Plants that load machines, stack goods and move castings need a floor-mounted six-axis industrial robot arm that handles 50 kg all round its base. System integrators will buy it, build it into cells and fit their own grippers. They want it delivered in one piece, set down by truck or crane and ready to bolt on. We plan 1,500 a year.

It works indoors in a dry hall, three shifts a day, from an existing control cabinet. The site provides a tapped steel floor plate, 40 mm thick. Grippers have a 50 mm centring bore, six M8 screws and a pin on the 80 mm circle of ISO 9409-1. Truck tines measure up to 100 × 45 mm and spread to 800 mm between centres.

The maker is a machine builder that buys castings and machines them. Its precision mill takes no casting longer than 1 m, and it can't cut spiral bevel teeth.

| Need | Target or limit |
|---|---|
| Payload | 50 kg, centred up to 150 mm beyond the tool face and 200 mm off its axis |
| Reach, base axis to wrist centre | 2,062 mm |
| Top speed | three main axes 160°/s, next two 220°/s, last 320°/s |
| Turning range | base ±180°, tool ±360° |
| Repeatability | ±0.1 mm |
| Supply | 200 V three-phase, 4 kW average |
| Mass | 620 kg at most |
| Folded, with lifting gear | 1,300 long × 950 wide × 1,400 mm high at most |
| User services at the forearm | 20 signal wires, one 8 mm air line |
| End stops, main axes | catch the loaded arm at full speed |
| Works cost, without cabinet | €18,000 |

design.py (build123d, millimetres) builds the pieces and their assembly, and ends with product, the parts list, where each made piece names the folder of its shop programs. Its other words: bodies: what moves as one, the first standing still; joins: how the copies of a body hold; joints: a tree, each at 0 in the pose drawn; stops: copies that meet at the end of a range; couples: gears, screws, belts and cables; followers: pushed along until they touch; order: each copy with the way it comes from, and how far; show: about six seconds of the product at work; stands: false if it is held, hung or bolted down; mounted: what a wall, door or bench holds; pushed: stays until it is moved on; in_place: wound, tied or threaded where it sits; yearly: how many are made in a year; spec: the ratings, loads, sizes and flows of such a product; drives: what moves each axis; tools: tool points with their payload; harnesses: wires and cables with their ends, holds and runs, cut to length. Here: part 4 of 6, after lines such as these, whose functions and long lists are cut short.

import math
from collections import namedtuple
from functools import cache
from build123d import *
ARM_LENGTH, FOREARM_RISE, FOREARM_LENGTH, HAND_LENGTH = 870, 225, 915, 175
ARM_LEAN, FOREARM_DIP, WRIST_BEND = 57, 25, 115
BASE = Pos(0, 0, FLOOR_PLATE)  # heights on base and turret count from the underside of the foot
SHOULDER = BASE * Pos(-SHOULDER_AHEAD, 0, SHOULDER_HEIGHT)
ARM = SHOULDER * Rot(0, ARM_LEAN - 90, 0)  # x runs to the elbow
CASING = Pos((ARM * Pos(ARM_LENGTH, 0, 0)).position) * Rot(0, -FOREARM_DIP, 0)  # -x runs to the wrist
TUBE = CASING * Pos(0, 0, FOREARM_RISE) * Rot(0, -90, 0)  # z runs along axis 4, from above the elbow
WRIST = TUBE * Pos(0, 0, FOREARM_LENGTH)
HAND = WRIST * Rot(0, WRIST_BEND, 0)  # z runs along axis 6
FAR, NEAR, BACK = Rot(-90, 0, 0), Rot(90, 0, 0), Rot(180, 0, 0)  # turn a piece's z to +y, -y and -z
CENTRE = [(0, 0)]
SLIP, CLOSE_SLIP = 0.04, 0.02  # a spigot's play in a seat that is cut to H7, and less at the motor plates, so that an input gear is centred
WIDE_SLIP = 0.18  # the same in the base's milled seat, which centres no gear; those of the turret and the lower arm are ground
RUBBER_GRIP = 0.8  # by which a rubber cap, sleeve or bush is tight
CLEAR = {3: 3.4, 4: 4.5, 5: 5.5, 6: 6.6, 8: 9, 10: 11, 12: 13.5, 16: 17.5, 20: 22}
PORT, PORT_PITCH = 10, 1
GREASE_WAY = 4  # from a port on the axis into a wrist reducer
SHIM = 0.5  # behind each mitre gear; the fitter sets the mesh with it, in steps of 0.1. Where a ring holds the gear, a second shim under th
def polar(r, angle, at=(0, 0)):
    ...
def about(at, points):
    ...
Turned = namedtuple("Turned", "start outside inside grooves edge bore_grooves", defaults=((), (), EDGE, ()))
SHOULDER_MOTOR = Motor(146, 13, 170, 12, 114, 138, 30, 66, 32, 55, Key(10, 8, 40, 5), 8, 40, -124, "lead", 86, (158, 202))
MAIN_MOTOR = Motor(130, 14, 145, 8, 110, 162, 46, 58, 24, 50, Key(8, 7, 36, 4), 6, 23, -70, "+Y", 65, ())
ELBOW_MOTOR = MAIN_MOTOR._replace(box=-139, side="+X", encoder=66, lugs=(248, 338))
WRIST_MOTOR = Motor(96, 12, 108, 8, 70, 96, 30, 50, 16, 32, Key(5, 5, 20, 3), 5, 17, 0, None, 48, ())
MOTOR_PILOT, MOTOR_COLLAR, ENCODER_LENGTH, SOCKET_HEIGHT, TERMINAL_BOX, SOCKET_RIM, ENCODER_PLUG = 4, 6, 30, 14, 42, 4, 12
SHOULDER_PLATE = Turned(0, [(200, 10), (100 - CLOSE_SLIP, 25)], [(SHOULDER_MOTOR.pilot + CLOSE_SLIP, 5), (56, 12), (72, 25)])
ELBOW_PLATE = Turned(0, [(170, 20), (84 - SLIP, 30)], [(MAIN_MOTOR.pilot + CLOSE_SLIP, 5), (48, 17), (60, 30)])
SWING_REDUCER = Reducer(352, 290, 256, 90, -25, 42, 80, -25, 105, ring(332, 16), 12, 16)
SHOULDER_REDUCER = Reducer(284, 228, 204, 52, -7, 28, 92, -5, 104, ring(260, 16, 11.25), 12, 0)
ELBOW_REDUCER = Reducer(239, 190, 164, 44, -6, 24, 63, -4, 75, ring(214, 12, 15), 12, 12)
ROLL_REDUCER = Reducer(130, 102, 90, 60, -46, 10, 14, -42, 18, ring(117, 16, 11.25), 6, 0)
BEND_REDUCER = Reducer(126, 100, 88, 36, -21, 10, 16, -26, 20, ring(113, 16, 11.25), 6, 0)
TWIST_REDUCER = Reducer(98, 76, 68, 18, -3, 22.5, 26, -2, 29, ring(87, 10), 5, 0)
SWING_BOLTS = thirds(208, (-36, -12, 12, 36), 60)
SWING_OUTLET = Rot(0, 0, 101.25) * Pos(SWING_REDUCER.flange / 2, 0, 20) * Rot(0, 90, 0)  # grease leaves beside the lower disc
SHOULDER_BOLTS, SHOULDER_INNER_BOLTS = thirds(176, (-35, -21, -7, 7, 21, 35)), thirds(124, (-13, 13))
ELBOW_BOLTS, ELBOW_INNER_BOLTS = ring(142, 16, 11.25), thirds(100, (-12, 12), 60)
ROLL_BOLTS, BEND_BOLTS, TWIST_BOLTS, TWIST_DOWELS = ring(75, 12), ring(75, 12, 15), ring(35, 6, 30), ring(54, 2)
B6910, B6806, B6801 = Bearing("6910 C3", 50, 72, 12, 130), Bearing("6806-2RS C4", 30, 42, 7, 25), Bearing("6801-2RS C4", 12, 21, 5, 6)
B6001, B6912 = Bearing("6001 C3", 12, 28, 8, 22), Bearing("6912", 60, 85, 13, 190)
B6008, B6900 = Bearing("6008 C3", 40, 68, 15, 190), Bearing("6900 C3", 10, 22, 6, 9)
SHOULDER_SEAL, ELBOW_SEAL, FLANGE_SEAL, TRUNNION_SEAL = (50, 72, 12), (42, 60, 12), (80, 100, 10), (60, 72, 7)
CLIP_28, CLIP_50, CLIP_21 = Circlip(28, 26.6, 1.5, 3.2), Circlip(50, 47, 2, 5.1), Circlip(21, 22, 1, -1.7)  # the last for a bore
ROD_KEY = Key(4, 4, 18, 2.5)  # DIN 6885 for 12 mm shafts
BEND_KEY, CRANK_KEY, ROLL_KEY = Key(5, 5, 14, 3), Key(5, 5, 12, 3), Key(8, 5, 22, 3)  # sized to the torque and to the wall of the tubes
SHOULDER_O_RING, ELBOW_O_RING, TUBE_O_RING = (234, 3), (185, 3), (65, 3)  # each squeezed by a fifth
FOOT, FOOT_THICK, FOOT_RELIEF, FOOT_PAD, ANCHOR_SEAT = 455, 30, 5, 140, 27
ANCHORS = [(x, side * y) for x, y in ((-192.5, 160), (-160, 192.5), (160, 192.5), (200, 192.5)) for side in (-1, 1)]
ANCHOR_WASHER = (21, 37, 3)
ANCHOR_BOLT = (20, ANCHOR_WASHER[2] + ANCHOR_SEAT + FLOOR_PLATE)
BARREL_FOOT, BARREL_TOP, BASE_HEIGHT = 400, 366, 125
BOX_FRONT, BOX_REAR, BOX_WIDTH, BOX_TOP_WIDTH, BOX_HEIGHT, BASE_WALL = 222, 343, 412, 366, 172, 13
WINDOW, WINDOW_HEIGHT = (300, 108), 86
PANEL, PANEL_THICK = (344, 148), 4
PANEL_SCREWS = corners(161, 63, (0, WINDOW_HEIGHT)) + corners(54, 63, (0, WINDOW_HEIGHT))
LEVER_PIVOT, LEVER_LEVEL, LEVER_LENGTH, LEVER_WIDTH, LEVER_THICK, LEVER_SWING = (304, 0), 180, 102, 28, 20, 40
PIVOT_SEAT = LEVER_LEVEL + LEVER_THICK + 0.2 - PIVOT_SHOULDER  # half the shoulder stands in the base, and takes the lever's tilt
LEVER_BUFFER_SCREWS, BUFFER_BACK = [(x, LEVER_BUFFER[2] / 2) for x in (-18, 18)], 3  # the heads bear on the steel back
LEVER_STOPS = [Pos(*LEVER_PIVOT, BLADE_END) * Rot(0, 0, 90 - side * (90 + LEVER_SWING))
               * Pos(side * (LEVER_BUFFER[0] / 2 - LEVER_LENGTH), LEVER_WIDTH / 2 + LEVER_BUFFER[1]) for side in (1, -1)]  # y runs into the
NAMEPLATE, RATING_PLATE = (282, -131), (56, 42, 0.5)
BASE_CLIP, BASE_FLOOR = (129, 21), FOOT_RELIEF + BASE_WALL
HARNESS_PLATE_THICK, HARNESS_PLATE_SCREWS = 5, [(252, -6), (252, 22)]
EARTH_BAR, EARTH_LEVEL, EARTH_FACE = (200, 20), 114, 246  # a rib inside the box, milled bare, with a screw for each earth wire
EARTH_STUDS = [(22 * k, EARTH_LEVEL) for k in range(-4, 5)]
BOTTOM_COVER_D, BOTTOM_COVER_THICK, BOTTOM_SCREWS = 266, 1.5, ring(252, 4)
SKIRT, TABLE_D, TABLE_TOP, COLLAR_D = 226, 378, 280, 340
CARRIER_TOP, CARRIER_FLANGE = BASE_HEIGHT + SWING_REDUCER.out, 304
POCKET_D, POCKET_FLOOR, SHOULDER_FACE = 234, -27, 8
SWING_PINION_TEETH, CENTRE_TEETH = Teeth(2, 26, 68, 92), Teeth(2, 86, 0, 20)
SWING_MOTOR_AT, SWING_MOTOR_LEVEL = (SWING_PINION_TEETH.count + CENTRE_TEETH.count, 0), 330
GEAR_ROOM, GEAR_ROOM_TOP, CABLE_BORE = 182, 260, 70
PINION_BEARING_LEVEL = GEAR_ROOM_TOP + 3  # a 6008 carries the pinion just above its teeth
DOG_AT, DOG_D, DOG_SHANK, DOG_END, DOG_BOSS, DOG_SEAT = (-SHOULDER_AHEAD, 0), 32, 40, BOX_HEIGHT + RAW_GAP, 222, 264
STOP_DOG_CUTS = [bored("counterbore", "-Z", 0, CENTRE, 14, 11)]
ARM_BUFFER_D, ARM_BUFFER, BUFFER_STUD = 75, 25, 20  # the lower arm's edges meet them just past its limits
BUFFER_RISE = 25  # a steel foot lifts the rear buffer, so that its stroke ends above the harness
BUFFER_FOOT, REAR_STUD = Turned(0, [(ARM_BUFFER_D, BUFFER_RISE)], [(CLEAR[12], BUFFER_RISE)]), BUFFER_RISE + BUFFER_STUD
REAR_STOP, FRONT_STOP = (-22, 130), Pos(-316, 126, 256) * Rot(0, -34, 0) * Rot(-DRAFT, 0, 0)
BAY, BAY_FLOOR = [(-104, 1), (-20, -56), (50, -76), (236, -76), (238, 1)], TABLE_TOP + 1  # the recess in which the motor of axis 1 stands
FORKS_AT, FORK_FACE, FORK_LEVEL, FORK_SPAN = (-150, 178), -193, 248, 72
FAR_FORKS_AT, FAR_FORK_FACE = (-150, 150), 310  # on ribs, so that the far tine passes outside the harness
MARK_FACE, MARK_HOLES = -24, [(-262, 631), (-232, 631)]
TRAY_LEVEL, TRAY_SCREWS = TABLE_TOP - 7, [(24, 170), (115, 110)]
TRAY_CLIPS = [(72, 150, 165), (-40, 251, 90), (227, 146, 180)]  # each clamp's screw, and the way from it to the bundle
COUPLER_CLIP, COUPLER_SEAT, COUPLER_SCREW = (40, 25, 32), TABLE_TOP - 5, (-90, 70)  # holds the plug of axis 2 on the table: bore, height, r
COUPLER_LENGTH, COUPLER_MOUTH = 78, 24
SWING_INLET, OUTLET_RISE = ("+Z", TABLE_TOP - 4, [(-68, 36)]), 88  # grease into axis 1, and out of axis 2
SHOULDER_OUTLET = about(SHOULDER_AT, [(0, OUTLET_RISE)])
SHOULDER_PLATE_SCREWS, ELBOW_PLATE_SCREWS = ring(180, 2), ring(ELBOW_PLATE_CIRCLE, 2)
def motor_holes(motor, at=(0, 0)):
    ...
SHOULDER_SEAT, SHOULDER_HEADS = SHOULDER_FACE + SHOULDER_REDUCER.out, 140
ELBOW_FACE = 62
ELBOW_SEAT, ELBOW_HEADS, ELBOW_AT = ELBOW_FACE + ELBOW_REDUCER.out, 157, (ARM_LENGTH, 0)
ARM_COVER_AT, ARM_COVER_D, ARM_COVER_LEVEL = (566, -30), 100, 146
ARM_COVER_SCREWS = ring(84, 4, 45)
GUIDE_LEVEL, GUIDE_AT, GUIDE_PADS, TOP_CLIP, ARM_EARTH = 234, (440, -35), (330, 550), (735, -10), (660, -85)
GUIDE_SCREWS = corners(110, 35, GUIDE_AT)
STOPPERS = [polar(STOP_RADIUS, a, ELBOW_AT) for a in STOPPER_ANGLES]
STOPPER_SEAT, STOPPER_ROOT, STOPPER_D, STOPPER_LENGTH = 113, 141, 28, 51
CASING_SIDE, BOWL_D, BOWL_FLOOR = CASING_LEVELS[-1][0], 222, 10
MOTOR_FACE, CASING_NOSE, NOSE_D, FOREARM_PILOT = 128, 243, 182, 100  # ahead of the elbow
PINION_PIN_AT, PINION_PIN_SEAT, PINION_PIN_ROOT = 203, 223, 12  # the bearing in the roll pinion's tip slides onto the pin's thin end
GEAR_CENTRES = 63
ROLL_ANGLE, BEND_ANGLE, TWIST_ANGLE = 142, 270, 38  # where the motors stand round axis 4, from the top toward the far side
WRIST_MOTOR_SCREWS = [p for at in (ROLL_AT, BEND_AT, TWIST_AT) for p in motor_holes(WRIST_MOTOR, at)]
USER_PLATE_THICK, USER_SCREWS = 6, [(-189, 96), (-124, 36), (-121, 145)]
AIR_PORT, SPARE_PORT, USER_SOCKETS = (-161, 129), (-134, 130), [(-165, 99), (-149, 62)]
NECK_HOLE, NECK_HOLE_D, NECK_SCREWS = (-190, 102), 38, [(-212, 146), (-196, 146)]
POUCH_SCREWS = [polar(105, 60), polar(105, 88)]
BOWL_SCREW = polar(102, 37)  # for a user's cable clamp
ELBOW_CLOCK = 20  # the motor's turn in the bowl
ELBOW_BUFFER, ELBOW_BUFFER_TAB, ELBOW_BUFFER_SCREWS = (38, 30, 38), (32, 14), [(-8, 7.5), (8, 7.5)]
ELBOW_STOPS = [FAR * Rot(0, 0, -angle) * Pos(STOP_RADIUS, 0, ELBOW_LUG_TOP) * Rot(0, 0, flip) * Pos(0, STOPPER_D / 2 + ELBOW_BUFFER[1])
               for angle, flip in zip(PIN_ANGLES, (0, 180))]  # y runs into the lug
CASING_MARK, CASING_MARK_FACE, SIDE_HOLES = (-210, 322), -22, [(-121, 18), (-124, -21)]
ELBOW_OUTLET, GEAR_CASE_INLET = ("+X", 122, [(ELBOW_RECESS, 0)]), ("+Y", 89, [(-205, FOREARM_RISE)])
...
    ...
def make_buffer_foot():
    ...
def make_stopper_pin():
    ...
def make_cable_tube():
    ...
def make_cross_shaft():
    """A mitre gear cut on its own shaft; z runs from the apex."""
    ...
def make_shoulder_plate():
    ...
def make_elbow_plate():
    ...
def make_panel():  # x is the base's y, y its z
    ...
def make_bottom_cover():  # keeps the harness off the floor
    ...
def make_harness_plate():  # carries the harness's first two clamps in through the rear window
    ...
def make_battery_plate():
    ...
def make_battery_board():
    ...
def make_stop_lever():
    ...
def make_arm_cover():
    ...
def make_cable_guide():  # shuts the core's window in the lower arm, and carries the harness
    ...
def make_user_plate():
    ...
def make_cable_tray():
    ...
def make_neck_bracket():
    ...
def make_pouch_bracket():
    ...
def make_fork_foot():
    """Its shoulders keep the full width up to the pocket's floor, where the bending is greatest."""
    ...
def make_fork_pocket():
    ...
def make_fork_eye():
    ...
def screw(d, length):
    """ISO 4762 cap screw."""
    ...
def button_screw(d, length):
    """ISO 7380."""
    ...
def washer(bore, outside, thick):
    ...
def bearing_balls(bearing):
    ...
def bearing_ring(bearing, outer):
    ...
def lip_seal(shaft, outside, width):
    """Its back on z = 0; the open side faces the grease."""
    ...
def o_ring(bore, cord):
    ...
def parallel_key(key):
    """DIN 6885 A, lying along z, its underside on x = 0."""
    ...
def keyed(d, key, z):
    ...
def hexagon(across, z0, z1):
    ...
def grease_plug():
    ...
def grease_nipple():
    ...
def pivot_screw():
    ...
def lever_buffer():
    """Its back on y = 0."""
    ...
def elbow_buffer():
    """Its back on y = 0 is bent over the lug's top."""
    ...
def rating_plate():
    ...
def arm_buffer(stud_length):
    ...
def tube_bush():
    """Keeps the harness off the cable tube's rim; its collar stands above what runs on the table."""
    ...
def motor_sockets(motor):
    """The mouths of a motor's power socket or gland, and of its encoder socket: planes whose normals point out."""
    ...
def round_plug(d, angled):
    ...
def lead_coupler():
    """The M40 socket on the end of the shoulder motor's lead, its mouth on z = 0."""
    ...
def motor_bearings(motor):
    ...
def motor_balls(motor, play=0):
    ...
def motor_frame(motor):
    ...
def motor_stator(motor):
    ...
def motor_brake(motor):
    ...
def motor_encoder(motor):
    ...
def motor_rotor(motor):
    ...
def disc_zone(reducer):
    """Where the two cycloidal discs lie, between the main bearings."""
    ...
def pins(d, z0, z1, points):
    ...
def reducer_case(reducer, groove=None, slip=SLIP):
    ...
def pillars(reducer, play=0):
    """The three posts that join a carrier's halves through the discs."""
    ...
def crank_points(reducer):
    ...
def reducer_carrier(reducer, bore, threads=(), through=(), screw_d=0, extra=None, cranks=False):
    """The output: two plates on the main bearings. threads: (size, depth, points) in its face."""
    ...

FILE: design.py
def cycloid_disc(reducer):
    z0, z1 = disc_zone(reducer)
    r = reducer.carrier / 2 - 4.2
    with BuildPart() as disc:
        with BuildSketch():
            Circle(r)
            with PolarLocations(r + 0.03 * r, 39):
                Circle(0.03 * r + 2, mode=Mode.SUBTRACT)
            Circle(reducer.bore / 2 + 2, mode=Mode.SUBTRACT)
            add(pillars(reducer, 2), mode=Mode.SUBTRACT)
            with Locations(crank_points(reducer)):
                Circle(0.07 * reducer.carrier, mode=Mode.SUBTRACT)
        extrude(amount=(z1 - z0) / 2 - 1)
    return disc.part


def disc_places(reducer):
    z0, z1 = disc_zone(reducer)
    return [Pos(1, 0, z0), Pos(-1, 0, (z0 + z1) / 2 + 1)]

def crankshaft(reducer):
    """A planet gear on a shaft with two opposed eccentrics."""
    z0, z1 = disc_zone(reducer)
    with BuildPart() as crank:
        add(sleeve(0.1 * reducer.carrier, 0, z0 - 11, z1 + 6))
        add(sleeve(0.28 * reducer.carrier - 1, 0, reducer.rear + 4, z0 - 10))
        add([place * sleeve(0.14 * reducer.carrier, 0, 0, (z1 - z0) / 2 - 1) for place in disc_places(reducer)])
    return crank.part


SHOULDER_THREADS = [(12, 22, SHOULDER_BOLTS), (16, 27, SHOULDER_INNER_BOLTS)]
ELBOW_THREADS = [(10, 23, ELBOW_BOLTS + ELBOW_INNER_BOLTS)]
ROLL_THREADS, TWIST_THREADS = [(6, 13, ROLL_BOLTS)], [(6, 10, TWIST_BOLTS)]
SUN_TOP = SWING_REDUCER.out + 4
TWIST_STUB = BODY_TOP + HOUSING_FLOOR - CROSS_RISE  # from the apex to the case's seat


def swing_case():
    with BuildPart() as case:
        add(reducer_case(SWING_REDUCER, slip=WIDE_SLIP))
        add(Rot(0, 0, -14) * pad("-Y", 4 - SWING_REDUCER.body / 2, -2 - SWING_REDUCER.body / 2, (0, 56), (34, 14), 2))  # zero mark pad
        add(SWING_OUTLET * solid_of([(6, -54), (6, -9), (PORT, -9), (PORT, 1)]), mode=Mode.SUBTRACT)
    return case.part


def swing_carrier():
    r = SWING_REDUCER
    bore = [(CABLE_BORE + 3, r.rear), (CABLE_BORE, r.rear + 3), (CABLE_BORE, -8), (r.bore + 0.06, -8), (r.bore + 0.06, 80), (104, 80), (104, 88),
            (r.bore + 0.06, 88), (r.bore + 0.06, r.out - 9), (124, r.out - 9), (124, r.out)]
    with BuildPart() as carrier:
        add(reducer_carrier(r, bore, through=SWING_BOLTS, screw_d=12, extra=turned(Turned(r.front + 2, [(CARRIER_FLANGE - SLIP, r.out)])), cranks=True))
        add(pins(4, r.rear, r.rear + 9, TUBE_SCREWS), mode=Mode.SUBTRACT)
        add(pins(10, disc_zone(r)[1], r.out, crank_points(r)), mode=Mode.SUBTRACT)  # grease ways from the gear room
    return carrier.part


def swing_sun():
    r = SWING_REDUCER
    with BuildPart() as sun:
        add(turned(Turned(-7.9, [(r.bore, 80.05), (103.9, 87.95), (r.bore, r.out - 8), (120, SUN_TOP), (84 - SLIP, SUN_TOP + 6)], [(CABLE_BORE + 3, SUN_TOP + 6)])))
        add(pins(6, SUN_TOP - 10, SUN_TOP, CENTRE_GEAR_SCREWS), mode=Mode.SUBTRACT)
    return sun.part


def main_carrier(reducer, threads):
    return reducer_carrier(reducer, [(reducer.bore, reducer.rear), (reducer.bore, reducer.out)], threads, cranks=True)


def input_gear(motor, reducer, length):
    """The reducer's own pinion, keyed to the motor's shaft; in the motor's frame."""
    with BuildPart() as pinion:
        add(turned(Turned(MOTOR_COLLAR, [(reducer.bore - 2, motor.reach + 30), (motor.shaft, length)], [(motor.shaft, motor.reach + 2), (CLEAR[motor.tap], length)])))
        add(keyway(motor.shaft, motor.key, MOTOR_COLLAR, motor.reach), mode=Mode.SUBTRACT)
    return pinion.part


def roll_carrier():
    r = ROLL_REDUCER
    return reducer_carrier(r, [(r.bore + 0.06, r.rear), (r.bore + 0.06, -20), (66, -20), (66, -8), (38, -8), (38, r.out - 5), (50, r.out - 5), (50, r.out)], ROLL_THREADS)


def roll_crank():
    start = ROLL_SHAFT_AT + ROLL_SHAFT.outside[1][1] + 2 - ROLL_SEAT
    with BuildPart() as crank:
        add(turned(Turned(start, [(ROLL_REDUCER.bore, -19.95), (65.9, -8.05)], [(50 + SLIP, start + 30), (38, -8.05)])))
        add(keyway(50, ROLL_KEY, start, start + 30), mode=Mode.SUBTRACT)
    return crank.part


def bend_carrier():
    r = BEND_REDUCER
    bore = [(r.bore + 2, r.rear - 3), (r.bore + 2, r.rear), (r.bore + 0.06, r.rear), (r.bore + 0.06, -10), (48, -10), (48, 2)]
    with BuildPart() as carrier:
        add(reducer_carrier(r, bore, [(PORT, 10, CENTRE)], BEND_BOLTS, 6, turned(Turned(r.rear - 3, [(HEAD_BORE + 2 - SLIP, r.rear + 1)]))))
        add(sleeve(GREASE_WAY, 0, r.rear, r.out), mode=Mode.SUBTRACT)
    return carrier.part


def crank_key(mitre):
    return keyed(mitre.bore, mitre.key, (mitre.recess + mitre.back + SHIM) / 2)


def input_crank(mitre, tip, steps, grooves=(), thread=0):
    """A small reducer's input, with the stub for its mitre gear; z runs from the gear's apex."""
    with BuildPart() as crank:
        add(turned(Turned(tip, [(mitre.bore - 0.02, mitre.back + SHIM), *steps], (), grooves, 0.3)))
        add(crank_key(mitre) * parallel_key(mitre.key), mode=Mode.SUBTRACT)
        if thread:
            add(sleeve(thread, 0, tip, tip + 10), mode=Mode.SUBTRACT)
    return crank.part


def bend_crank():
    wall = BIG_MITRE.recess - SHIM - CLIP_28.thick
    groove = CLIP_28.groove, wall, wall + CLIP_28.thick + 0.1
    with BuildPart() as crank:
        add(input_crank(BIG_MITRE, wall - 2, [(BEND_REDUCER.bore, CHEEK_FAR - 9.95), (47.9, CHEEK_FAR + 1.95)], [groove]))
        add(sleeve(GREASE_WAY, 0, 0, CHEEK_FAR + BEND_REDUCER.out), mode=Mode.SUBTRACT)
    return crank.part


def twist_carrier():
    r = TWIST_REDUCER
    bore = [(r.bore + 0.06, r.rear), (r.bore + 0.06, 6), (26, 6), (26, 15)]
    with BuildPart() as carrier:
        add(reducer_carrier(r, bore, TWIST_THREADS, extra=turned(Turned(r.out - 1, [(20 - SLIP, r.out + FLANGE_PILOT)]))))
        add(sleeve(GREASE_WAY, 0, -30, 0, Plane.XY.offset(r.out + FLANGE_PILOT)), mode=Mode.SUBTRACT)
        add(pins(8 + SLIP / 2, r.out - 10, r.out, TWIST_DOWELS), mode=Mode.SUBTRACT)
    return carrier.part


def twist_crank():
    return input_crank(SMALL_MITRE, ROD_TIP, [(TWIST_REDUCER.bore, TWIST_STUB + 6.05), (25.9, TWIST_STUB + 14.95)], thread=4)


@cache
def inlet_housing():
    """Heavy-duty bulkhead housing with its locking lever."""
    with BuildPart() as housing:
        with BuildSketch():
            RectangleRounded(43, 113, 4)
            with Locations(INLET_SCREWS):
                Circle(CLEAR[4] / 2, mode=Mode.SUBTRACT)
        extrude(amount=4)
        with BuildSketch():
            RectangleRounded(41, 94, 5)
        extrude(amount=28)
        with BuildSketch(Plane.YZ):
            add(outline([(-30, 8), (24, 8), (-8, 38), (-10, 50), (-20, 50), (-22, 36)], 3))
        extrude(amount=24, both=True)
        with BuildSketch():
            RectangleRounded(INLET_HOLE[0] - 1, INLET_HOLE[1] - 2.5, 2)
        extrude(amount=43, mode=Mode.SUBTRACT)
    return housing.part


@cache
def inlet_insert():
    with BuildPart() as insert:
        with BuildSketch(Plane.XY.offset(-8)):
            RectangleRounded(INLET_HOLE[0] - 1, INLET_HOLE[1] - 2.5, 2)
        extrude(amount=30)
    return insert.part


@cache
def bulkhead(bore):
    """A round socket or an air union: a flange outside, an M20 barrel through the wall."""
    return turned(Turned(-16, [(20, 0), (27, 3), (23, 13)], [(5, 1), (bore, 13)]))


@cache
def lock_nut():
    """ISO 7040 M6."""
    with BuildPart() as nut:
        add([hexagon(10, 0, 5.2), solid_of([(9.4, 5.2), (8, 7)])])
        add(sleeve(6, 0, 0, 7), mode=Mode.SUBTRACT)
    return nut.part


@cache
def bulkhead_nut():
    with BuildPart() as nut:
        add(hexagon(24, 0, 4))
        add(sleeve(20, 0, 0, 4), mode=Mode.SUBTRACT)
    return nut.part


@cache
def dust_cap(d):
    with BuildPart() as cap:
        add(spun([(23 - RUBBER_GRIP, 0), (d, 0), (d, 11), (d - 3, 13), (0, 13), (0, 10.5), (23 - RUBBER_GRIP, 10.5)]))
    return cap.part


@cache
def cable_clip(bore, height=CLIP_HEIGHT, reach=CLIP_REACH):
    """Rubber-lined P-clip: its screw at the origin, the bundle along y at +x."""
    with BuildPart() as clip:
        with BuildSketch(Plane.XZ):
            with Locations((reach, height)):
                Circle(height - 0.1)
            add(outline([(-7.5, 0), (reach, 0), (reach, 2), (-7.5, 2)]))
            with Locations((reach, height)):
                Circle(bore / 2, mode=Mode.SUBTRACT)
        extrude(amount=7.5, both=True)
        add(sleeve(6.4, 0, 0, 2), mode=Mode.SUBTRACT)
    return clip.part


@cache
def standoff():
    with BuildPart() as post:
        add(hexagon(5.5, 0, STANDOFF))
        add(sleeve(3, 0, -SHEET, 0))
        add(sleeve(3, 0, 2, STANDOFF), mode=Mode.SUBTRACT)
    return post.part


def battery_pack():
    with BuildPart() as pack:
        with BuildSketch(Plane.YZ):
            with Locations((0, PACK[2] / 2)):
                RectangleRounded(PACK[1], PACK[2], 6)
        extrude(amount=PACK[0] / 2, both=True)
        with BuildSketch():
            SlotOverall(78, 10)
            with Locations(PACK_SCREWS):
                Circle(CLEAR[3] / 2, mode=Mode.SUBTRACT)
        extrude(amount=3)
    return pack.part


def pouch():
    """The hood over the harness's breakout, open toward the motors."""
    with BuildPart() as hood:
        with BuildSketch():
            add(outline(POUCH, 8))
        extrude(amount=56, taper=8)
        with BuildSketch(Plane.XY.offset(2)):
            add(outline([(x - 9, y - 9) for x, y in POUCH], 8))
        extrude(amount=50, taper=8, mode=Mode.SUBTRACT)
        add(pins(CLEAR[3], 0, 2, POUCH_FIXINGS), mode=Mode.SUBTRACT)
    return hood.part


def wrap_body(wall):
    path = Edge.make_spline([Vector(p) for p in WRAP])
    start = Plane(path @ 0, (path % 0).cross(Vector(0, 0, 1)), path % 0)
    with BuildPart() as body:
        with BuildSketch(start):
            Circle(WRAP_D / 2 - wall)
        sweep(path=path)
        for *at, d in [(*WRAP[0], WRAP_D), *WRAP_NOSE]:
            with BuildSketch(Plane(tuple(at), start.x_dir, start.z_dir)):
                Circle(d / 2 - wall)
        loft()
    return body.part


def harness_wrap():
    """It is closed round the plug and its lead, and its tongue is screwed to the tray."""
    floor = TRAY_LEVEL + TRAY_RISE + SHEET
    with BuildPart() as wrap:
        add(wrap_body(0))
        with BuildSketch(Plane.XY.offset(floor)):
            add(outline([(215, 12), (228, 12), (235, 32), (235, 43), (215, 43)], 3))
            with Locations(WRAP_SCREWS):
                Circle(CLEAR[3] / 2, mode=Mode.SUBTRACT)
        extrude(amount=2 * WRAP_WALL)
        add(wrap_body(WRAP_WALL), mode=Mode.SUBTRACT)
        add(sleeve(MAIN_MOTOR.plug + 8, 0, -SOCKET_HEIGHT, 8, Plane(BASE.inverse() * POWER_PLUGS_AT[0])), mode=Mode.SUBTRACT)
    return wrap.part


# ======== Where the pieces stand


def meshed(wheel, turn, way, pinion):
    """The turn of a pinion that lies in that direction from a wheel and meshes with it."""
    return way + 180 + (180 + (way - turn) * wheel.count) / pinion.count


def up(z):
    return Pos(0, 0, z)


BEND_TURN, TWIST_TURN = 90, -90  # each long shaft's key points at the mitre gear that it drives
CROSS_TURN = WRIST_BEND - 90 + 180 / SMALL_MITRE.count
PINION_TURN = meshed(WRIST_WHEEL_TEETH, CROSS_TURN, 90, WRIST_PINION_TEETH)
SWING_UNIT = BASE * up(BASE_HEIGHT)
SHOULDER_UNIT, SHOULDER_OUTPUT = SHOULDER * FAR * up(SHOULDER_FACE), ARM * FAR * up(SHOULDER_FACE)
ELBOW_UNIT, ELBOW_OUTPUT = CASING * FAR * up(ELBOW_FACE), ARM * Pos(ARM_LENGTH, 0, 0) * FAR * up(ELBOW_FACE)
ROLL_UNIT, TWIST_UNIT = TUBE * up(ROLL_SEAT), HAND * up(BODY_TOP + HOUSING_FLOOR)
BEND_UNIT, BEND_OUTPUT = HAND * FAR * up(CHEEK_FAR), WRIST * FAR * up(CHEEK_FAR)
SHOULDER_MOUNT, ELBOW_MOUNT = SHOULDER * FAR * up(POCKET_FLOOR), CASING * FAR * up(BOWL_FLOOR)
SHOULDER_PLATE_AT, ELBOW_PLATE_AT = SHOULDER_MOUNT * up(-SHOULDER_PLATE.outside[0][1]), ELBOW_MOUNT * up(-ELBOW_PLATE.outside[0][1]) * Rot(0, 0, ELBOW_CLOCK)
SWING_DRIVE = BASE * Pos(*SWING_MOTOR_AT, SWING_MOTOR_LEVEL) * BACK
SHOULDER_DRIVE, ELBOW_DRIVE = SHOULDER_PLATE_AT * Rot(0, 0, 90), ELBOW_PLATE_AT * Rot(0, 0, -90)
ROLL_DRIVE, BEND_DRIVE, TWIST_DRIVE = (TUBE * Pos(*polar(GEAR_CENTRES, a), MOTOR_FACE) for a in (ROLL_ANGLE, BEND_ANGLE, TWIST_ANGLE))
SWING_ENCODER, ELBOW_BRAKE = SWING_DRIVE * Rot(0, 0, 200), ELBOW_DRIVE * Rot(0, 0, 22.5)
SWING_ROTOR = SWING_DRIVE * Rot(0, 0, 180 / SWING_PINION_TEETH.count)
ROLL_ROTOR = ROLL_DRIVE * Rot(0, 0, meshed(ROLL_TEETH, 0, ROLL_ANGLE, ROLL_PINION_TEETH))
BEND_ROTOR = BEND_DRIVE * Rot(0, 0, meshed(BEND_TEETH, BEND_TURN, BEND_ANGLE, BEND_PINION_TEETH))
TWIST_ROTOR = TWIST_DRIVE * Rot(0, 0, meshed(TWIST_TEETH, TWIST_TURN, TWIST_ANGLE, TWIST_PINION_TEETH))
BEND_AXLE, TWIST_AXLE = TUBE * Rot(0, 0, BEND_TURN), TUBE * Rot(0, 0, TWIST_TURN)
BEND_INPUT = WRIST * FAR * Rot(0, 0, 90 + 180 / BIG_MITRE.count)
TRUNNION_AT, CARTRIDGE_AT = WRIST * NEAR * up(CROSS_SEAT), HAND * up(CROSS_RISE) * NEAR * up(CROSS_SEAT)
WHEEL_AXLE, PINION_AXLE = HAND * NEAR * Rot(0, 0, CROSS_TURN), HAND * up(CROSS_RISE) * NEAR * Rot(0, 0, PINION_TURN)
TWIST_INPUT = HAND * up(CROSS_RISE) * Rot(0, 0, 180 / SMALL_MITRE.count - PINION_TURN)
SHOULDER_GEAR_LENGTH, ELBOW_GEAR_LENGTH = 155, 149
STOPPERS_AT = [ARM * at for at in spots("-Y", STOPPER_ROOT, STOPPERS)]
PANEL_AT = BASE * spot("+X", BOX_REAR, (0, WINDOW_HEIGHT)).location
BATTERY_PLATE_AT = PANEL_AT * Pos(*BATTERY_AT, PANEL_THICK + SHEET) * Rot(0, 180, 0)
USER_PLATE_AT = CASING * NEAR * up(-CASING_SIDE)
POUCH_BRACKET_AT = CASING * NEAR * up(-BOWL_FLOOR)
NECK_BRACKET_AT = CASING * Plane(((NECK_SCREWS[0][0] + NECK_SCREWS[1][0]) / 2, ELBOW_FACE, NECK_BEND), (0, 0, -1), (0, 1, 0)).location
FORK_FEET = [BASE * Pos(x, face, FORK_LEVEL) * Rot(0, 0, turn) * NEAR for row, face, turn in ((FORKS_AT, FORK_FACE, 0), (FAR_FORKS_AT, FAR_FORK_FACE, 180)) for x in row]
FORK_POCKETS = [at * Pos(0, FORK_RISE, FORK_FOOT + FORK_POCKET[0] / 2) * Rot(0, 90, 0) for at in FORK_FEET]
FORK_WASHERS = [at * Pos(side * FORK_SPAN / 2, 0, FORK_FOOT) for at in FORK_FEET for side in (-1, 1)]
BASE_CLIPS_AT = [BASE * Pos(*BASE_CLIP, BASE_FLOOR + HARNESS_PLATE_THICK) * Rot(0, 0, -90), BASE * spot("-Y", CLIP_HEIGHT, (CLIP_REACH, TWIST_FOOT)).location * Rot(0, 0, 180)]
POST_CLIPS_AT = [BASE * spot("+Y", face, at).location for face, at in POSTS]
BAY_CLIP_AT = BASE * Pos(*BAY_CLIP[:2], BAY_FLOOR) * Rot(0, 0, BAY_CLIP[2])
TRAY_CLIPS_AT = [BASE * Pos(x, y, TRAY_LEVEL + SHEET) * Rot(0, 0, way) for x, y, way in TRAY_CLIPS]
ARM_CLIPS_AT = [ARM * spot("+Y", GUIDE_LEVEL + SHEET, GUIDE_SCREWS[k]).location * Rot(0, 0, way) for k, way in ((1, -90), (0, 90))]
ARM_CLIPS_AT += [ARM * spot("+Y", GUIDE_LEVEL, TOP_CLIP).location * Rot(0, 0, 90)]
NECK_CLIP_AT = NECK_BRACKET_AT * spot("+X", 2 * SHEET, NECK_BRACKET_CUTS[0].points[0]).location * Rot(0, 0, 180)
POUCH_CLIP_AT = POUCH_BRACKET_AT * Pos(*POUCH_CLIP[:2], SHEET) * Rot(0, 0, POUCH_CLIP[2])
LEAD_CLIP_AT = POUCH_BRACKET_AT * Pos(*LEAD_CLIP_SCREW[:2], SHEET - SHELF_DEPTH) * Rot(0, 0, LEAD_CLIP_SCREW[2])
MOTORS = [(MAIN_MOTOR, SWING_DRIVE), (SHOULDER_MOTOR, SHOULDER_DRIVE), (ELBOW_MOTOR, ELBOW_BRAKE), *((WRIST_MOTOR, at) for at in (ROLL_DRIVE, BEND_DRIVE, TWIST_DRIVE))]
COUPLER_CLIP_AT = BASE * Pos(*COUPLER_SCREW, COUPLER_SEAT) * Rot(0, 0, 180)
COUPLER_AT = COUPLER_CLIP_AT * Pos(COUPLER_CLIP[2], -COUPLER_MOUTH, COUPLER_CLIP[1]) * NEAR
POWER_PLUGS_AT = [COUPLER_AT if motor.side == "lead" else at * motor_sockets(motor)[0].location * Rot(0, 0, turn) for (motor, at), turn in zip(MOTORS, (-45, 0, 180, 0, 0, 0))]
ENCODER_PLUGS_AT = [SWING_ENCODER * motor_sockets(MAIN_MOTOR)[1].location, *(at * motor_sockets(motor)[1].location for motor, at in MOTORS[1:])]
EARTH_LUG_AT, ARM_EARTH_AT = PANEL_AT * Pos(*EARTH_AT) * BACK, ARM * spot("+Y", GUIDE_LEVEL, ARM_EARTH).location
EARTH_STUDS_AT = [BASE * at for at in spots("+X", EARTH_FACE, EARTH_STUDS)]
SLEEVE_MITRE_AT, SMALL_MITRES_AT, CROSS_AXLES = BEND_AXLE * up(FOREARM_LENGTH) * BACK, [TWIST_AXLE * up(FOREARM_LENGTH) * BACK, TWIST_INPUT], [WHEEL_AXLE, PINION_AXLE]
BIG_MITRES_AT = [(SLEEVE_MITRE_AT, SLEEVE_MITRE), (BEND_INPUT, BIG_MITRE)]
ROD_BEARINGS_AT = [TUBE * up(BEND_SHAFT_AT), WRIST * up(-ROD_SEAT - B6801.width), WRIST * up(NOSE_BEARING)]
ROD_ENDS = [TWIST_AXLE * up(TWIST_WHEEL_AT) * BACK, TWIST_AXLE * up(FOREARM_LENGTH + NOSE_COLLAR), TWIST_INPUT * up(SMALL_MITRE.recess) * BACK,
            *(at * up(SPUR_AT + WRIST_WHEEL_TEETH.end) for at in CROSS_AXLES)]
ROD_KEYS_AT = [*(TWIST_AXLE * up(TWIST_SHAFT_AT) * keyed(12, ROD_KEY, z) for z in TWIST_KEYS), TWIST_INPUT * crank_key(SMALL_MITRE),
               *(at * keyed(12, ROD_KEY, CROSS_KEY_AT) for at in CROSS_AXLES)]
ROD_SHIMS_AT = [TUBE * up(BEND_SHAFT_AT - SHIM), *(at * up(SMALL_MITRE.back) for at in SMALL_MITRES_AT), *(at * up(z - SHIM) for at in CROSS_AXLES for z in (CROSS_SEAT, SPUR_AT))]
BEND_SEALS_AT = [TUBE * up(ROLL_SHAFT_AT + ROLL_SHAFT.inside[0][1]) * BACK, TUBE * up(ROLL_SHAFT_AT + ROLL_SHAFT.inside[1][1])]
SWING_BEARING_AT, ROLL_BEARING_AT = BASE * Pos(*SWING_MOTOR_AT, PINION_BEARING_LEVEL), ROLL_DRIVE * up(MOTOR_COLLAR + ROLL_PINION_TEETH.end - B6900.width)
CHEEK_BEARING_AT, BEARING_PLATE_AT = WRIST * NEAR * up(-GEAR_FLOOR - B6912.width), HAND * NEAR * up(-GEAR_FLOOR)

if __name__ == "__main__":
    fork_foot = make_fork_foot()
    fork_pocket = make_fork_pocket()
    fork_eye = make_fork_eye()
    stopper_pin = make_stopper_pin()
    wrist_collar = make_wrist_collar()
    rod_collar = make_rod_collar()
    rod_spacer = make_rod_spacer()
    bearing_spacer = make_bearing_spacer()
    small_mitre = make_small_mitre()
    cross_shaft = make_cross_shaft()
    assembly = Compound(children=[
        # Base
        BASE * make_base(),  # Base-1
        *[BASE * at * washer(*ANCHOR_WASHER) for at in spots("+Z", ANCHOR_SEAT, ANCHORS)],  # Anchor washer
        *[BASE * at * screw(*ANCHOR_BOLT) for at in spots("+Z", ANCHOR_SEAT + ANCHOR_WASHER[2], ANCHORS)],  # Anchor bolt
        BASE * Pos(*LEVER_PIVOT, LEVER_LEVEL + 0.05) * make_stop_lever(),  # Stop lever-1
        BASE * Pos(*LEVER_PIVOT, PIVOT_SEAT) * pivot_screw(),  # Lever pivot-1
        BASE * Pos(*NAMEPLATE, BOX_HEIGHT + 1) * rating_plate(),  # Rating plate-1
        *[BASE * at * lever_buffer() for at in LEVER_STOPS],  # Lever buffer
        *[BASE * place * at * button_screw(5, 12) for place in LEVER_STOPS for at in spots("-Y", -BUFFER_BACK, LEVER_BUFFER_SCREWS)],  # Buffer screw
        BASE * up(FOOT_RELIEF - BOTTOM_COVER_THICK) * make_bottom_cover(),  # Bottom cover-1
        *[BASE * at * button_screw(5, 8) for at in spots("-Z", FOOT_RELIEF - BOTTOM_COVER_THICK, BOTTOM_SCREWS)],  # Bottom screw
        PANEL_AT * make_panel(),  # Panel-1
        *[BASE * at * screw(6, 12) for at in spots("+X", BOX_REAR + PANEL_THICK, PANEL_SCREWS)],  # Panel screw
        *[PANEL_AT * at * inlet_housing() for at in spots("+Z", PANEL_THICK, [POWER_AT, SIGNAL_AT])],  # Inlet housing
        *[PANEL_AT * at * inlet_insert() for at in spots("+Z", PANEL_THICK, [POWER_AT, SIGNAL_AT])],  # Inlet insert
        *[PANEL_AT * at * screw(4, 8) for at in spots("+Z", PANEL_THICK + 4, about(POWER_AT, INLET_SCREWS) + about(SIGNAL_AT, INLET_SCREWS))],  # Inlet screw
        *[PANEL_AT * at * bulkhead(19) for at in spots("+Z", PANEL_THICK, USER_INLETS)],  # User socket
        PANEL_AT * Pos(*AIR_IN_AT, PANEL_THICK) * bulkhead(15),  # Air union-1
        *[PANEL_AT * at * bulkhead_nut() for at in spots("-Z", 0, [*USER_INLETS, AIR_IN_AT])],  # Bulkhead nut
        EARTH_LUG_AT * washer(*LOCK_WASHER),  # Earth lock washer-1
        EARTH_LUG_AT * up(EARTH_LUG + LOCK_WASHER[2]) * screw(4, 6),  # Earth screw-1
        *[at * washer(*STUD_WASHER) for at in EARTH_STUDS_AT],  # Base earth washer
        *[at * up(EARTH_LUG + STUD_WASHER[2]) * screw(6, 12) for at in EARTH_STUDS_AT],  # Base earth screw
        BATTERY_PLATE_AT * make_battery_plate(),  # Battery plate-1
        *[BATTERY_PLATE_AT * at * screw(4, 8) for at in spots("-Z", 0, BATTERY_SCREWS)],  # Battery plate screw
        *[BATTERY_PLATE_AT * at * standoff() for at in spots("+Z", SHEET, about(BOARD_AT, BOARD_HOLES))],  # Standoff
        BATTERY_PLATE_AT * Pos(*BOARD_AT, SHEET + STANDOFF) * make_battery_board(),  # Battery board-1
        *[BATTERY_PLATE_AT * at * screw(3, 6) for at in spots("+Z", SHEET + STANDOFF + BOARD_THICK, about(BOARD_AT, BOARD_HOLES))],  # Board screw
        BATTERY_PLATE_AT * Pos(*PACK_AT, SHEET) * battery_pack(),  # Battery pack-1
        *[BATTERY_PLATE_AT * at * screw(3, 6) for at in spots("+Z", SHEET + 3, about(PACK_AT, PACK_SCREWS))],  # Pack screw
        BASE * HARNESS_PLATE_AT * make_harness_plate(),  # Harness plate-1
        *[BASE * at * screw(6, 14) for at in spots("+Z", BASE_FLOOR + HARNESS_PLATE_THICK, HARNESS_PLATE_SCREWS)],  # Harness plate screw
        *[at * cable_clip(TRUNK_CLIP) for at in BASE_CLIPS_AT],  # Cable clip
        *[at * up(2) * screw(6, 12) for at in BASE_CLIPS_AT],  # Clip screw
        # Axis 1
        SWING_UNIT * swing_case(),  # Swing reducer case-1
        SWING_UNIT * swing_carrier(),  # Swing reducer carrier-1
        SWING_UNIT * swing_sun(),  # Swing reducer sun-1
        *[SWING_UNIT * at * cycloid_disc(SWING_REDUCER) for at in disc_places(SWING_REDUCER)],  # Swing cycloid disc
        *[SWING_UNIT * at * crankshaft(SWING_REDUCER) for at in spots("+Z", 0, crank_points(SWING_REDUCER))],  # Swing crankshaft
        *[SWING_UNIT * at * screw(12, 45) for at in spots("+Z", SWING_REDUCER.thick - SWING_REDUCER.sunk, SWING_REDUCER.holes)],  # Swing case screw
        SWING_UNIT * up(SUN_TOP) * make_centre_gear(),  # Centre gear-1
        *[SWING_UNIT * at * screw(6, 20) for at in spots("+Z", SUN_TOP + 13, CENTRE_GEAR_SCREWS)],  # Centre gear screw
        BASE * make_turret(),  # Turret-1
        *[SWING_UNIT * at * screw(12, 150) for at in spots("-Z", SWING_REDUCER.rear, SWING_BOLTS)],  # Swing carrier screw
        BASE * Pos(*DOG_AT, DOG_END) * make_stop_dog(),  # Stop dog-1
        BASE * Pos(*DOG_AT, DOG_END + STOP_DOG_CUTS[0].depth) * BACK * screw(8, 90),  # Dog screw-1
        BASE * up(CABLE_TUBE_AT) * make_cable_tube(),  # Cable tube-1

        *[BASE * up(CABLE_TUBE_AT) * at * o_ring(*TUBE_O_RING) for at in [up(z) for z in TUBE_GROOVES]],  # Tube O-ring
        *[BASE * at * screw(4, 12) for at in spots("-Z", CABLE_TUBE_AT - TUBE_FLANGE, TUBE_SCREWS)],  # Tube screw
        *[BASE * at * tube_bush() for at in [up(CABLE_TUBE_AT - TUBE_FLANGE) * BACK, up(TABLE_TOP)]],  # Tube bush
        *[BASE * at * grease_nipple() for at in spots(*SWING_INLET)],  # Grease nipple
        SWING_UNIT * SWING_OUTLET * grease_plug(),  # Grease plug-1
        SWING_DRIVE * motor_frame(MAIN_MOTOR),  # Swing motor frame-1
        SWING_DRIVE * motor_stator(MAIN_MOTOR),  # Swing motor stator-1
        SWING_DRIVE * motor_brake(MAIN_MOTOR),  # Swing motor brake-1
        SWING_ENCODER * motor_encoder(MAIN_MOTOR),  # Swing motor encoder-1
        SWING_ROTOR * motor_rotor(MAIN_MOTOR),  # Swing motor rotor-1
        *[SWING_DRIVE * at * motor_balls(MAIN_MOTOR) for at in motor_bearings(MAIN_MOTOR)],  # Swing motor bearing
        SWING_ROTOR * up(MOTOR_COLLAR) * make_swing_pinion(),  # Swing pinion-1
        SWING_BEARING_AT * bearing_balls(B6008),  # Bearing 6008 balls-1
        SWING_BEARING_AT * bearing_ring(B6008, True),  # Bearing 6008 outer ring-1
        SWING_BEARING_AT * bearing_ring(B6008, False),  # Bearing 6008 inner ring-1
        SWING_ROTOR * up(MOTOR_COLLAR + SWING_PINION.blank.inside[0][1]) * make_swing_collar(),  # Swing collar-1
        SWING_ROTOR * up(MOTOR_COLLAR + SWING_PINION.blank.inside[0][1] + COLLAR) * screw(6, 55),  # Swing pinion screw-1
        *[SWING_DRIVE * at * screw(8, 30) for at in spots("-Z", -MAIN_MOTOR.plate, motor_holes(MAIN_MOTOR))],  # Swing motor screw
        BASE * spot("-Y", MARK_FACE, MARK_HOLES[0]).location * screw(8, 12),  # Zero mark screw-1
        BASE * up(TRAY_LEVEL) * make_cable_tray(),  # Cable tray-1
        *[BASE * at * screw(8, 16) for at in spots("+Z", TRAY_LEVEL + SHEET, TRAY_SCREWS)],  # Tray screw
        BASE * harness_wrap(),  # Harness wrap-1
        *[BASE * at * screw(3, 6) for at in spots("+Z", TRAY_LEVEL + TRAY_RISE + SHEET + 2 * WRAP_WALL, WRAP_SCREWS)],  # Wrap screw
        BASE * Pos(*REAR_STOP, TRAY_LEVEL + SHEET) * make_buffer_foot(),  # Buffer foot-1
        BASE * Pos(*REAR_STOP, TRAY_LEVEL + SHEET + BUFFER_RISE) * arm_buffer(REAR_STUD),  # Rear buffer-1
        BASE * FRONT_STOP * arm_buffer(BUFFER_STUD),  # Front buffer-1
        *[at * cable_clip(TRUNK_CLIP) for at in [*POST_CLIPS_AT, BAY_CLIP_AT, *TRAY_CLIPS_AT[::2]]],  # Cable clip
        TRAY_CLIPS_AT[1] * cable_clip(LOOP_CLIP),  # Loop clip-1
        *[at * screw(6, 12) for at in [place * up(2) for place in [*POST_CLIPS_AT, BAY_CLIP_AT, *TRAY_CLIPS_AT]]],  # Clip screw
        *[at * lock_nut() for at in [place * up(-SHEET) * BACK for place in TRAY_CLIPS_AT[1:]]],  # Clip nut
        *[at * fork_foot for at in FORK_FEET],  # Fork foot
        *[at * fork_pocket for at in FORK_POCKETS],  # Fork pocket
        *[at * fork_eye for at in [place * Rot(0, 0, a) * Pos(0, FORK_POCKET[1] / 2, -FORK_EYE_THICK / 2) for place in FORK_POCKETS for a in (0, 180)]],  # Fork eye
        *[at * washer(13, 24, 2.5) for at in FORK_WASHERS],  # Fork washer
        *[at * up(2.5) * screw(12, 45) for at in FORK_WASHERS],  # Fork screw
        # Axis 2
        SHOULDER_UNIT * reducer_case(SHOULDER_REDUCER, (241.5, 233, 0, 2.4)),  # Shoulder reducer case-1
        SHOULDER_OUTPUT * main_carrier(SHOULDER_REDUCER, SHOULDER_THREADS),  # Shoulder reducer carrier-1
        *[SHOULDER_OUTPUT * at * cycloid_disc(SHOULDER_REDUCER) for at in disc_places(SHOULDER_REDUCER)],  # Shoulder cycloid disc
        *[SHOULDER_OUTPUT * at * crankshaft(SHOULDER_REDUCER) for at in spots("+Z", 0, crank_points(SHOULDER_REDUCER))],  # Shoulder crankshaft
        SHOULDER_UNIT * up(1.2) * o_ring(*SHOULDER_O_RING),  # Shoulder O-ring-1
        *[SHOULDER_UNIT * at * screw(12, 45) for at in spots("+Z", SHOULDER_REDUCER.thick, SHOULDER_REDUCER.holes)],  # Shoulder case screw
        *[BASE * at * grease_plug() for at in spots("-Y", POCKET_FLOOR, SHOULDER_OUTLET)],  # Grease plug
        SHOULDER_PLATE_AT * make_shoulder_plate(),  # Shoulder plate-1
        SHOULDER_PLATE_AT * up(SHOULDER_PLATE.inside[1][1]) * lip_seal(*SHOULDER_SEAL),  # Shoulder lip seal-1
        *[SHOULDER_PLATE_AT * at * screw(6, 25) for at in spots("-Z", 0, SHOULDER_PLATE_SCREWS)],  # Shoulder plate screw
        SHOULDER_DRIVE * motor_frame(SHOULDER_MOTOR),  # Shoulder motor frame-1
        SHOULDER_DRIVE * motor_stator(SHOULDER_MOTOR),  # Shoulder motor stator-1
        SHOULDER_DRIVE * motor_brake(SHOULDER_MOTOR),  # Shoulder motor brake-1
        SHOULDER_DRIVE * motor_encoder(SHOULDER_MOTOR),  # Shoulder motor encoder-1
        SHOULDER_DRIVE * motor_rotor(SHOULDER_MOTOR),  # Shoulder motor rotor-1
        *[SHOULDER_DRIVE * at * motor_balls(SHOULDER_MOTOR) for at in motor_bearings(SHOULDER_MOTOR)],  # Shoulder motor bearing
        SHOULDER_DRIVE * input_gear(SHOULDER_MOTOR, SHOULDER_REDUCER, SHOULDER_GEAR_LENGTH),  # Shoulder input gear-1
        SHOULDER_DRIVE * up(SHOULDER_GEAR_LENGTH) * screw(8, 120),  # Shoulder gear screw-1
        *[SHOULDER_DRIVE * at * screw(12, 40) for at in spots("-Z", -SHOULDER_MOTOR.plate, motor_holes(SHOULDER_MOTOR))],  # Shoulder motor screw
        ARM * make_lower_arm(),  # Lower arm-1
        *[ARM * at * screw(12, 45) for at in spots("+Y", SHOULDER_HEADS, SHOULDER_BOLTS)],  # Shoulder carrier screw
        *[ARM * at * screw(16, 50) for at in spots("+Y", SHOULDER_HEADS, SHOULDER_INNER_BOLTS)],  # Shoulder inner screw
        *[ARM * at * grease_nipple() for at in spots("+Y", SHOULDER_HEADS, CENTRE) + spots("+Y", ELBOW_HEADS, [ELBOW_AT])],  # Grease nipple
        ARM * spot("-Y", ARM_COVER_LEVEL, ARM_COVER_AT).location * make_arm_cover(),  # Arm cover-1
        *[ARM * at * screw(4, 10) for at in spots("-Y", ARM_COVER_LEVEL - SHEET, about(ARM_COVER_AT, ARM_COVER_SCREWS))],  # Arm cover screw
        ARM * spot("-Y", GUIDE_LEVEL + SHEET, GUIDE_AT).location * make_cable_guide(),  # Cable guide-1
        *[ARM * at * screw(6, 12) for at in spots("+Y", GUIDE_LEVEL + SHEET, GUIDE_SCREWS[2:])],  # Guide screw
        ARM_EARTH_AT * washer(*STUD_WASHER),  # Arm earth washer-1
        ARM_EARTH_AT * up(EARTH_LUG + STUD_WASHER[2]) * screw(6, 12),  # Arm earth screw-1
        *[at * cable_clip(LOOP_CLIP) for at in ARM_CLIPS_AT],  # Loop clip
        *[at * screw(6, 12) for at in [place * up(2) for place in ARM_CLIPS_AT]],  # Clip screw
        *[at * stopper_pin for at in STOPPERS_AT],  # Stopper pin
        *[at * up(STOPPER_LENGTH - 6) * screw(6, 55) for at in STOPPERS_AT],  # Stopper screw
        # Axis 3
        ELBOW_UNIT * reducer_case(ELBOW_REDUCER, (191, 185.2, -5, -1)),  # Elbow reducer case-1
        ELBOW_OUTPUT * main_carrier(ELBOW_REDUCER, ELBOW_THREADS),  # Elbow reducer carrier-1
        *[ELBOW_OUTPUT * at * cycloid_disc(ELBOW_REDUCER) for at in disc_places(ELBOW_REDUCER)],  # Elbow cycloid disc
        *[ELBOW_OUTPUT * at * crankshaft(ELBOW_REDUCER) for at in spots("+Z", 0, crank_points(ELBOW_REDUCER))],  # Elbow crankshaft
        ELBOW_UNIT * up(-3) * o_ring(*ELBOW_O_RING),  # Elbow O-ring-1
        CASING * make_elbow_casing(),  # Elbow casing-1
        CASING * spot("-Y", CASING_MARK_FACE, CASING_MARK).location * screw(8, 12),  # Zero mark screw-2
        CASING * spot("-Y", BOWL_FLOOR, BOWL_SCREW).location * screw(6, 8),  # Bowl screw-1
        *[CASING * at * grease_nipple() for at in spots(*GEAR_CASE_INLET)],  # Grease nipple
        *[CASING * at * grease_plug() for at in spots(*ELBOW_OUTLET) + spots(*GEAR_CASE_OUTLET)],  # Grease plug
        CASING * spot("-Y", ELBOW_FACE, NECK_HOLE).location * washer(32, NECK_HOLE_D + RUBBER_GRIP, 16),  # Neck bush-1
        *[CASING * at * elbow_buffer() for at in ELBOW_STOPS],  # Elbow buffer
        *[CASING * place * at * button_screw(5, 12) for place in ELBOW_STOPS for at in spots("+Z", BUFFER_BACK, ELBOW_BUFFER_SCREWS)],  # Buffer screw
        *[ELBOW_UNIT * at * screw(12, 40) for at in spots("+Z", ELBOW_REDUCER.thick - ELBOW_REDUCER.sunk, ELBOW_REDUCER.holes)],  # Elbow case screw
        *[ARM * at * screw(10, 40) for at in spots("+Y", ELBOW_HEADS, about(ELBOW_AT, ELBOW_BOLTS))],  # Elbow carrier screw
        *[ARM * at * screw(10, 30) for at in spots("+Y", ELBOW_HEADS, about(ELBOW_AT, ELBOW_INNER_BOLTS))],  # Elbow inner screw
        ELBOW_PLATE_AT * make_elbow_plate(),  # Elbow plate-1
        ELBOW_PLATE_AT * up(ELBOW_PLATE.inside[1][1]) * lip_seal(*ELBOW_SEAL),  # Elbow lip seal-1
        *[ELBOW_PLATE_AT * at * screw(6, 30) for at in spots("-Z", 0, ELBOW_PLATE_SCREWS)],  # Elbow plate screw
        ELBOW_DRIVE * motor_frame(ELBOW_MOTOR),  # Elbow motor frame-1
        ELBOW_DRIVE * motor_stator(ELBOW_MOTOR),  # Elbow motor stator-1
        ELBOW_BRAKE * motor_brake(ELBOW_MOTOR),  # Elbow motor brake-1
        ELBOW_BRAKE * motor_encoder(ELBOW_MOTOR),  # Elbow motor encoder-1
        ELBOW_DRIVE * motor_rotor(ELBOW_MOTOR),  # Elbow motor rotor-1
        *[ELBOW_DRIVE * at * motor_balls(ELBOW_MOTOR) for at in motor_bearings(ELBOW_MOTOR)],  # Elbow motor bearing
        ELBOW_DRIVE * input_gear(ELBOW_MOTOR, ELBOW_REDUCER, ELBOW_GEAR_LENGTH),  # Elbow input gear-1
        ELBOW_DRIVE * up(ELBOW_GEAR_LENGTH) * screw(6, 110),  # Elbow gear screw-1
        *[ELBOW_DRIVE * at * screw(8, 55) for at in spots("-Z", -ELBOW_MOTOR.plate, motor_holes(ELBOW_MOTOR))],  # Elbow motor screw
        USER_PLATE_AT * make_user_plate(),  # User plate-1
        *[USER_PLATE_AT * at * screw(4, 12) for at in spots("+Z", USER_PLATE_THICK, USER_SCREWS)],  # User plate screw
        USER_PLATE_AT * Pos(*SPARE_PORT, USER_PLATE_THICK) * screw(8, 6),  # Spare port screw-1
        *[USER_PLATE_AT * at * bulkhead(19) for at in spots("+Z", USER_PLATE_THICK, USER_SOCKETS)],  # User socket
        USER_PLATE_AT * Pos(*AIR_PORT, USER_PLATE_THICK) * bulkhead(15),  # Air union-2
        *[USER_PLATE_AT * at * bulkhead_nut() for at in spots("-Z", 0, [*USER_SOCKETS, AIR_PORT])],  # Bulkhead nut
        *[USER_PLATE_AT * at * dust_cap(28) for at in spots("+Z", USER_PLATE_THICK + 3, USER_SOCKETS)],  # Black cap
        USER_PLATE_AT * Pos(*AIR_PORT, USER_PLATE_THICK + 3) * dust_cap(28),  # Red cap-1
        NECK_BRACKET_AT * make_neck_bracket(),  # Neck bracket-1
        *[CASING * at * screw(6, 12) for at in spots("+Y", ELBOW_FACE + SHEET, NECK_SCREWS)],  # Bracket screw
        POUCH_BRACKET_AT * make_pouch_bracket(),  # Pouch bracket-1
        *[POUCH_BRACKET_AT * at * screw(6, 12) for at in spots("+Z", SHEET, POUCH_SCREWS)],  # Bracket screw
        NECK_CLIP_AT * cable_clip(LOOP_CLIP),  # Loop clip-5
        POUCH_CLIP_AT * cable_clip(TRUNK_CLIP),  # Cable clip-8
        LEAD_CLIP_AT * cable_clip(*LEAD_CLIP),  # Lead clip-1
        *[at * screw(6, 12) for at in [NECK_CLIP_AT * up(2), POUCH_CLIP_AT * up(2), LEAD_CLIP_AT * up(2)]],  # Clip screw
        *[at * lock_nut() for at in [place * up(-SHEET) * BACK for place in (NECK_CLIP_AT, POUCH_CLIP_AT, LEAD_CLIP_AT)]],  # Clip nut
        POUCH_BRACKET_AT * up(SHEET) * pouch(),  # Harness pouch-1
        *[POUCH_BRACKET_AT * at * screw(3, 6) for at in spots("+Z", SHEET + 2, POUCH_FIXINGS)],  # Pouch screw
        # Wrist motors and forearm
        *[at * motor_frame(WRIST_MOTOR) for at in [ROLL_DRIVE, BEND_DRIVE, TWIST_DRIVE]],  # Wrist motor frame
        *[at * motor_stator(WRIST_MOTOR) for at in [ROLL_DRIVE, BEND_DRIVE, TWIST_DRIVE]],  # Wrist motor stator
        *[at * motor_brake(WRIST_MOTOR) for at in [ROLL_DRIVE, BEND_DRIVE, TWIST_DRIVE]],  # Wrist motor brake
        *[at * motor_encoder(WRIST_MOTOR) for at in [ROLL_DRIVE, BEND_DRIVE, TWIST_DRIVE]],  # Wrist motor encoder
        *[at * motor_rotor(WRIST_MOTOR) for at in [ROLL_ROTOR, BEND_ROTOR, TWIST_ROTOR]],  # Wrist motor rotor
        *[at * motor_balls(WRIST_MOTOR) for at in [place * at for place in [ROLL_DRIVE, BEND_DRIVE, TWIST_DRIVE] for at in motor_bearings(WRIST_MOTOR)]],  # Wrist motor bearing
        ROLL_ROTOR * up(MOTOR_COLLAR) * make_roll_pinion(),  # Roll pinion-1
        ROLL_ROTOR * up(MOTOR_COLLAR + ROLL_PINION.blank.inside[0][1]) * wrist_collar,  # Wrist collar-1
        ROLL_ROTOR * up(MOTOR_COLLAR + ROLL_PINION.blank.inside[0][1] + COLLAR) * screw(5, 16),  # Roll pinion screw-1
        ROLL_BEARING_AT * bearing_balls(B6900),  # Bearing 6900 balls-1
        ROLL_BEARING_AT * bearing_ring(B6900, True),  # Bearing 6900 outer ring-1
        ROLL_BEARING_AT * bearing_ring(B6900, False),  # Bearing 6900 inner ring-1
        ROLL_DRIVE * up(PINION_PIN_AT - MOTOR_FACE) * make_pinion_pin(),  # Pinion pin-1
        BEND_ROTOR * up(MOTOR_COLLAR) * make_bend_pinion(),  # Bend pinion-1
        BEND_ROTOR * up(MOTOR_COLLAR + BEND_PINION_TEETH.end) * wrist_collar,  # Wrist collar-2
        BEND_ROTOR * up(MOTOR_COLLAR + BEND_PINION_TEETH.end + COLLAR) * screw(5, 40),  # Bend pinion screw-1
        TWIST_ROTOR * up(MOTOR_COLLAR) * make_twist_pinion(),  # Twist pinion-1
        TWIST_ROTOR * up(MOTOR_COLLAR + TWIST_PINION_TEETH.end) * wrist_collar,  # Wrist collar-3
        TWIST_ROTOR * up(MOTOR_COLLAR + TWIST_PINION_TEETH.end + COLLAR) * screw(5, 16),  # Twist pinion screw-1
        *[CASING * at * screw(8, 25) for at in spots("+X", WRIST_MOTOR.plate - MOTOR_FACE, WRIST_MOTOR_SCREWS)],  # Wrist motor screw
        *[at * round_plug(MAIN_MOTOR.plug, True) for at in POWER_PLUGS_AT[:3:2]],  # Power plug
        POWER_PLUGS_AT[1] * round_plug(SHOULDER_MOTOR.plug, False),  # Shoulder power plug-1
        COUPLER_AT * lead_coupler(),  # Shoulder lead socket-1
        COUPLER_CLIP_AT * cable_clip(*COUPLER_CLIP),  # Socket clip-1
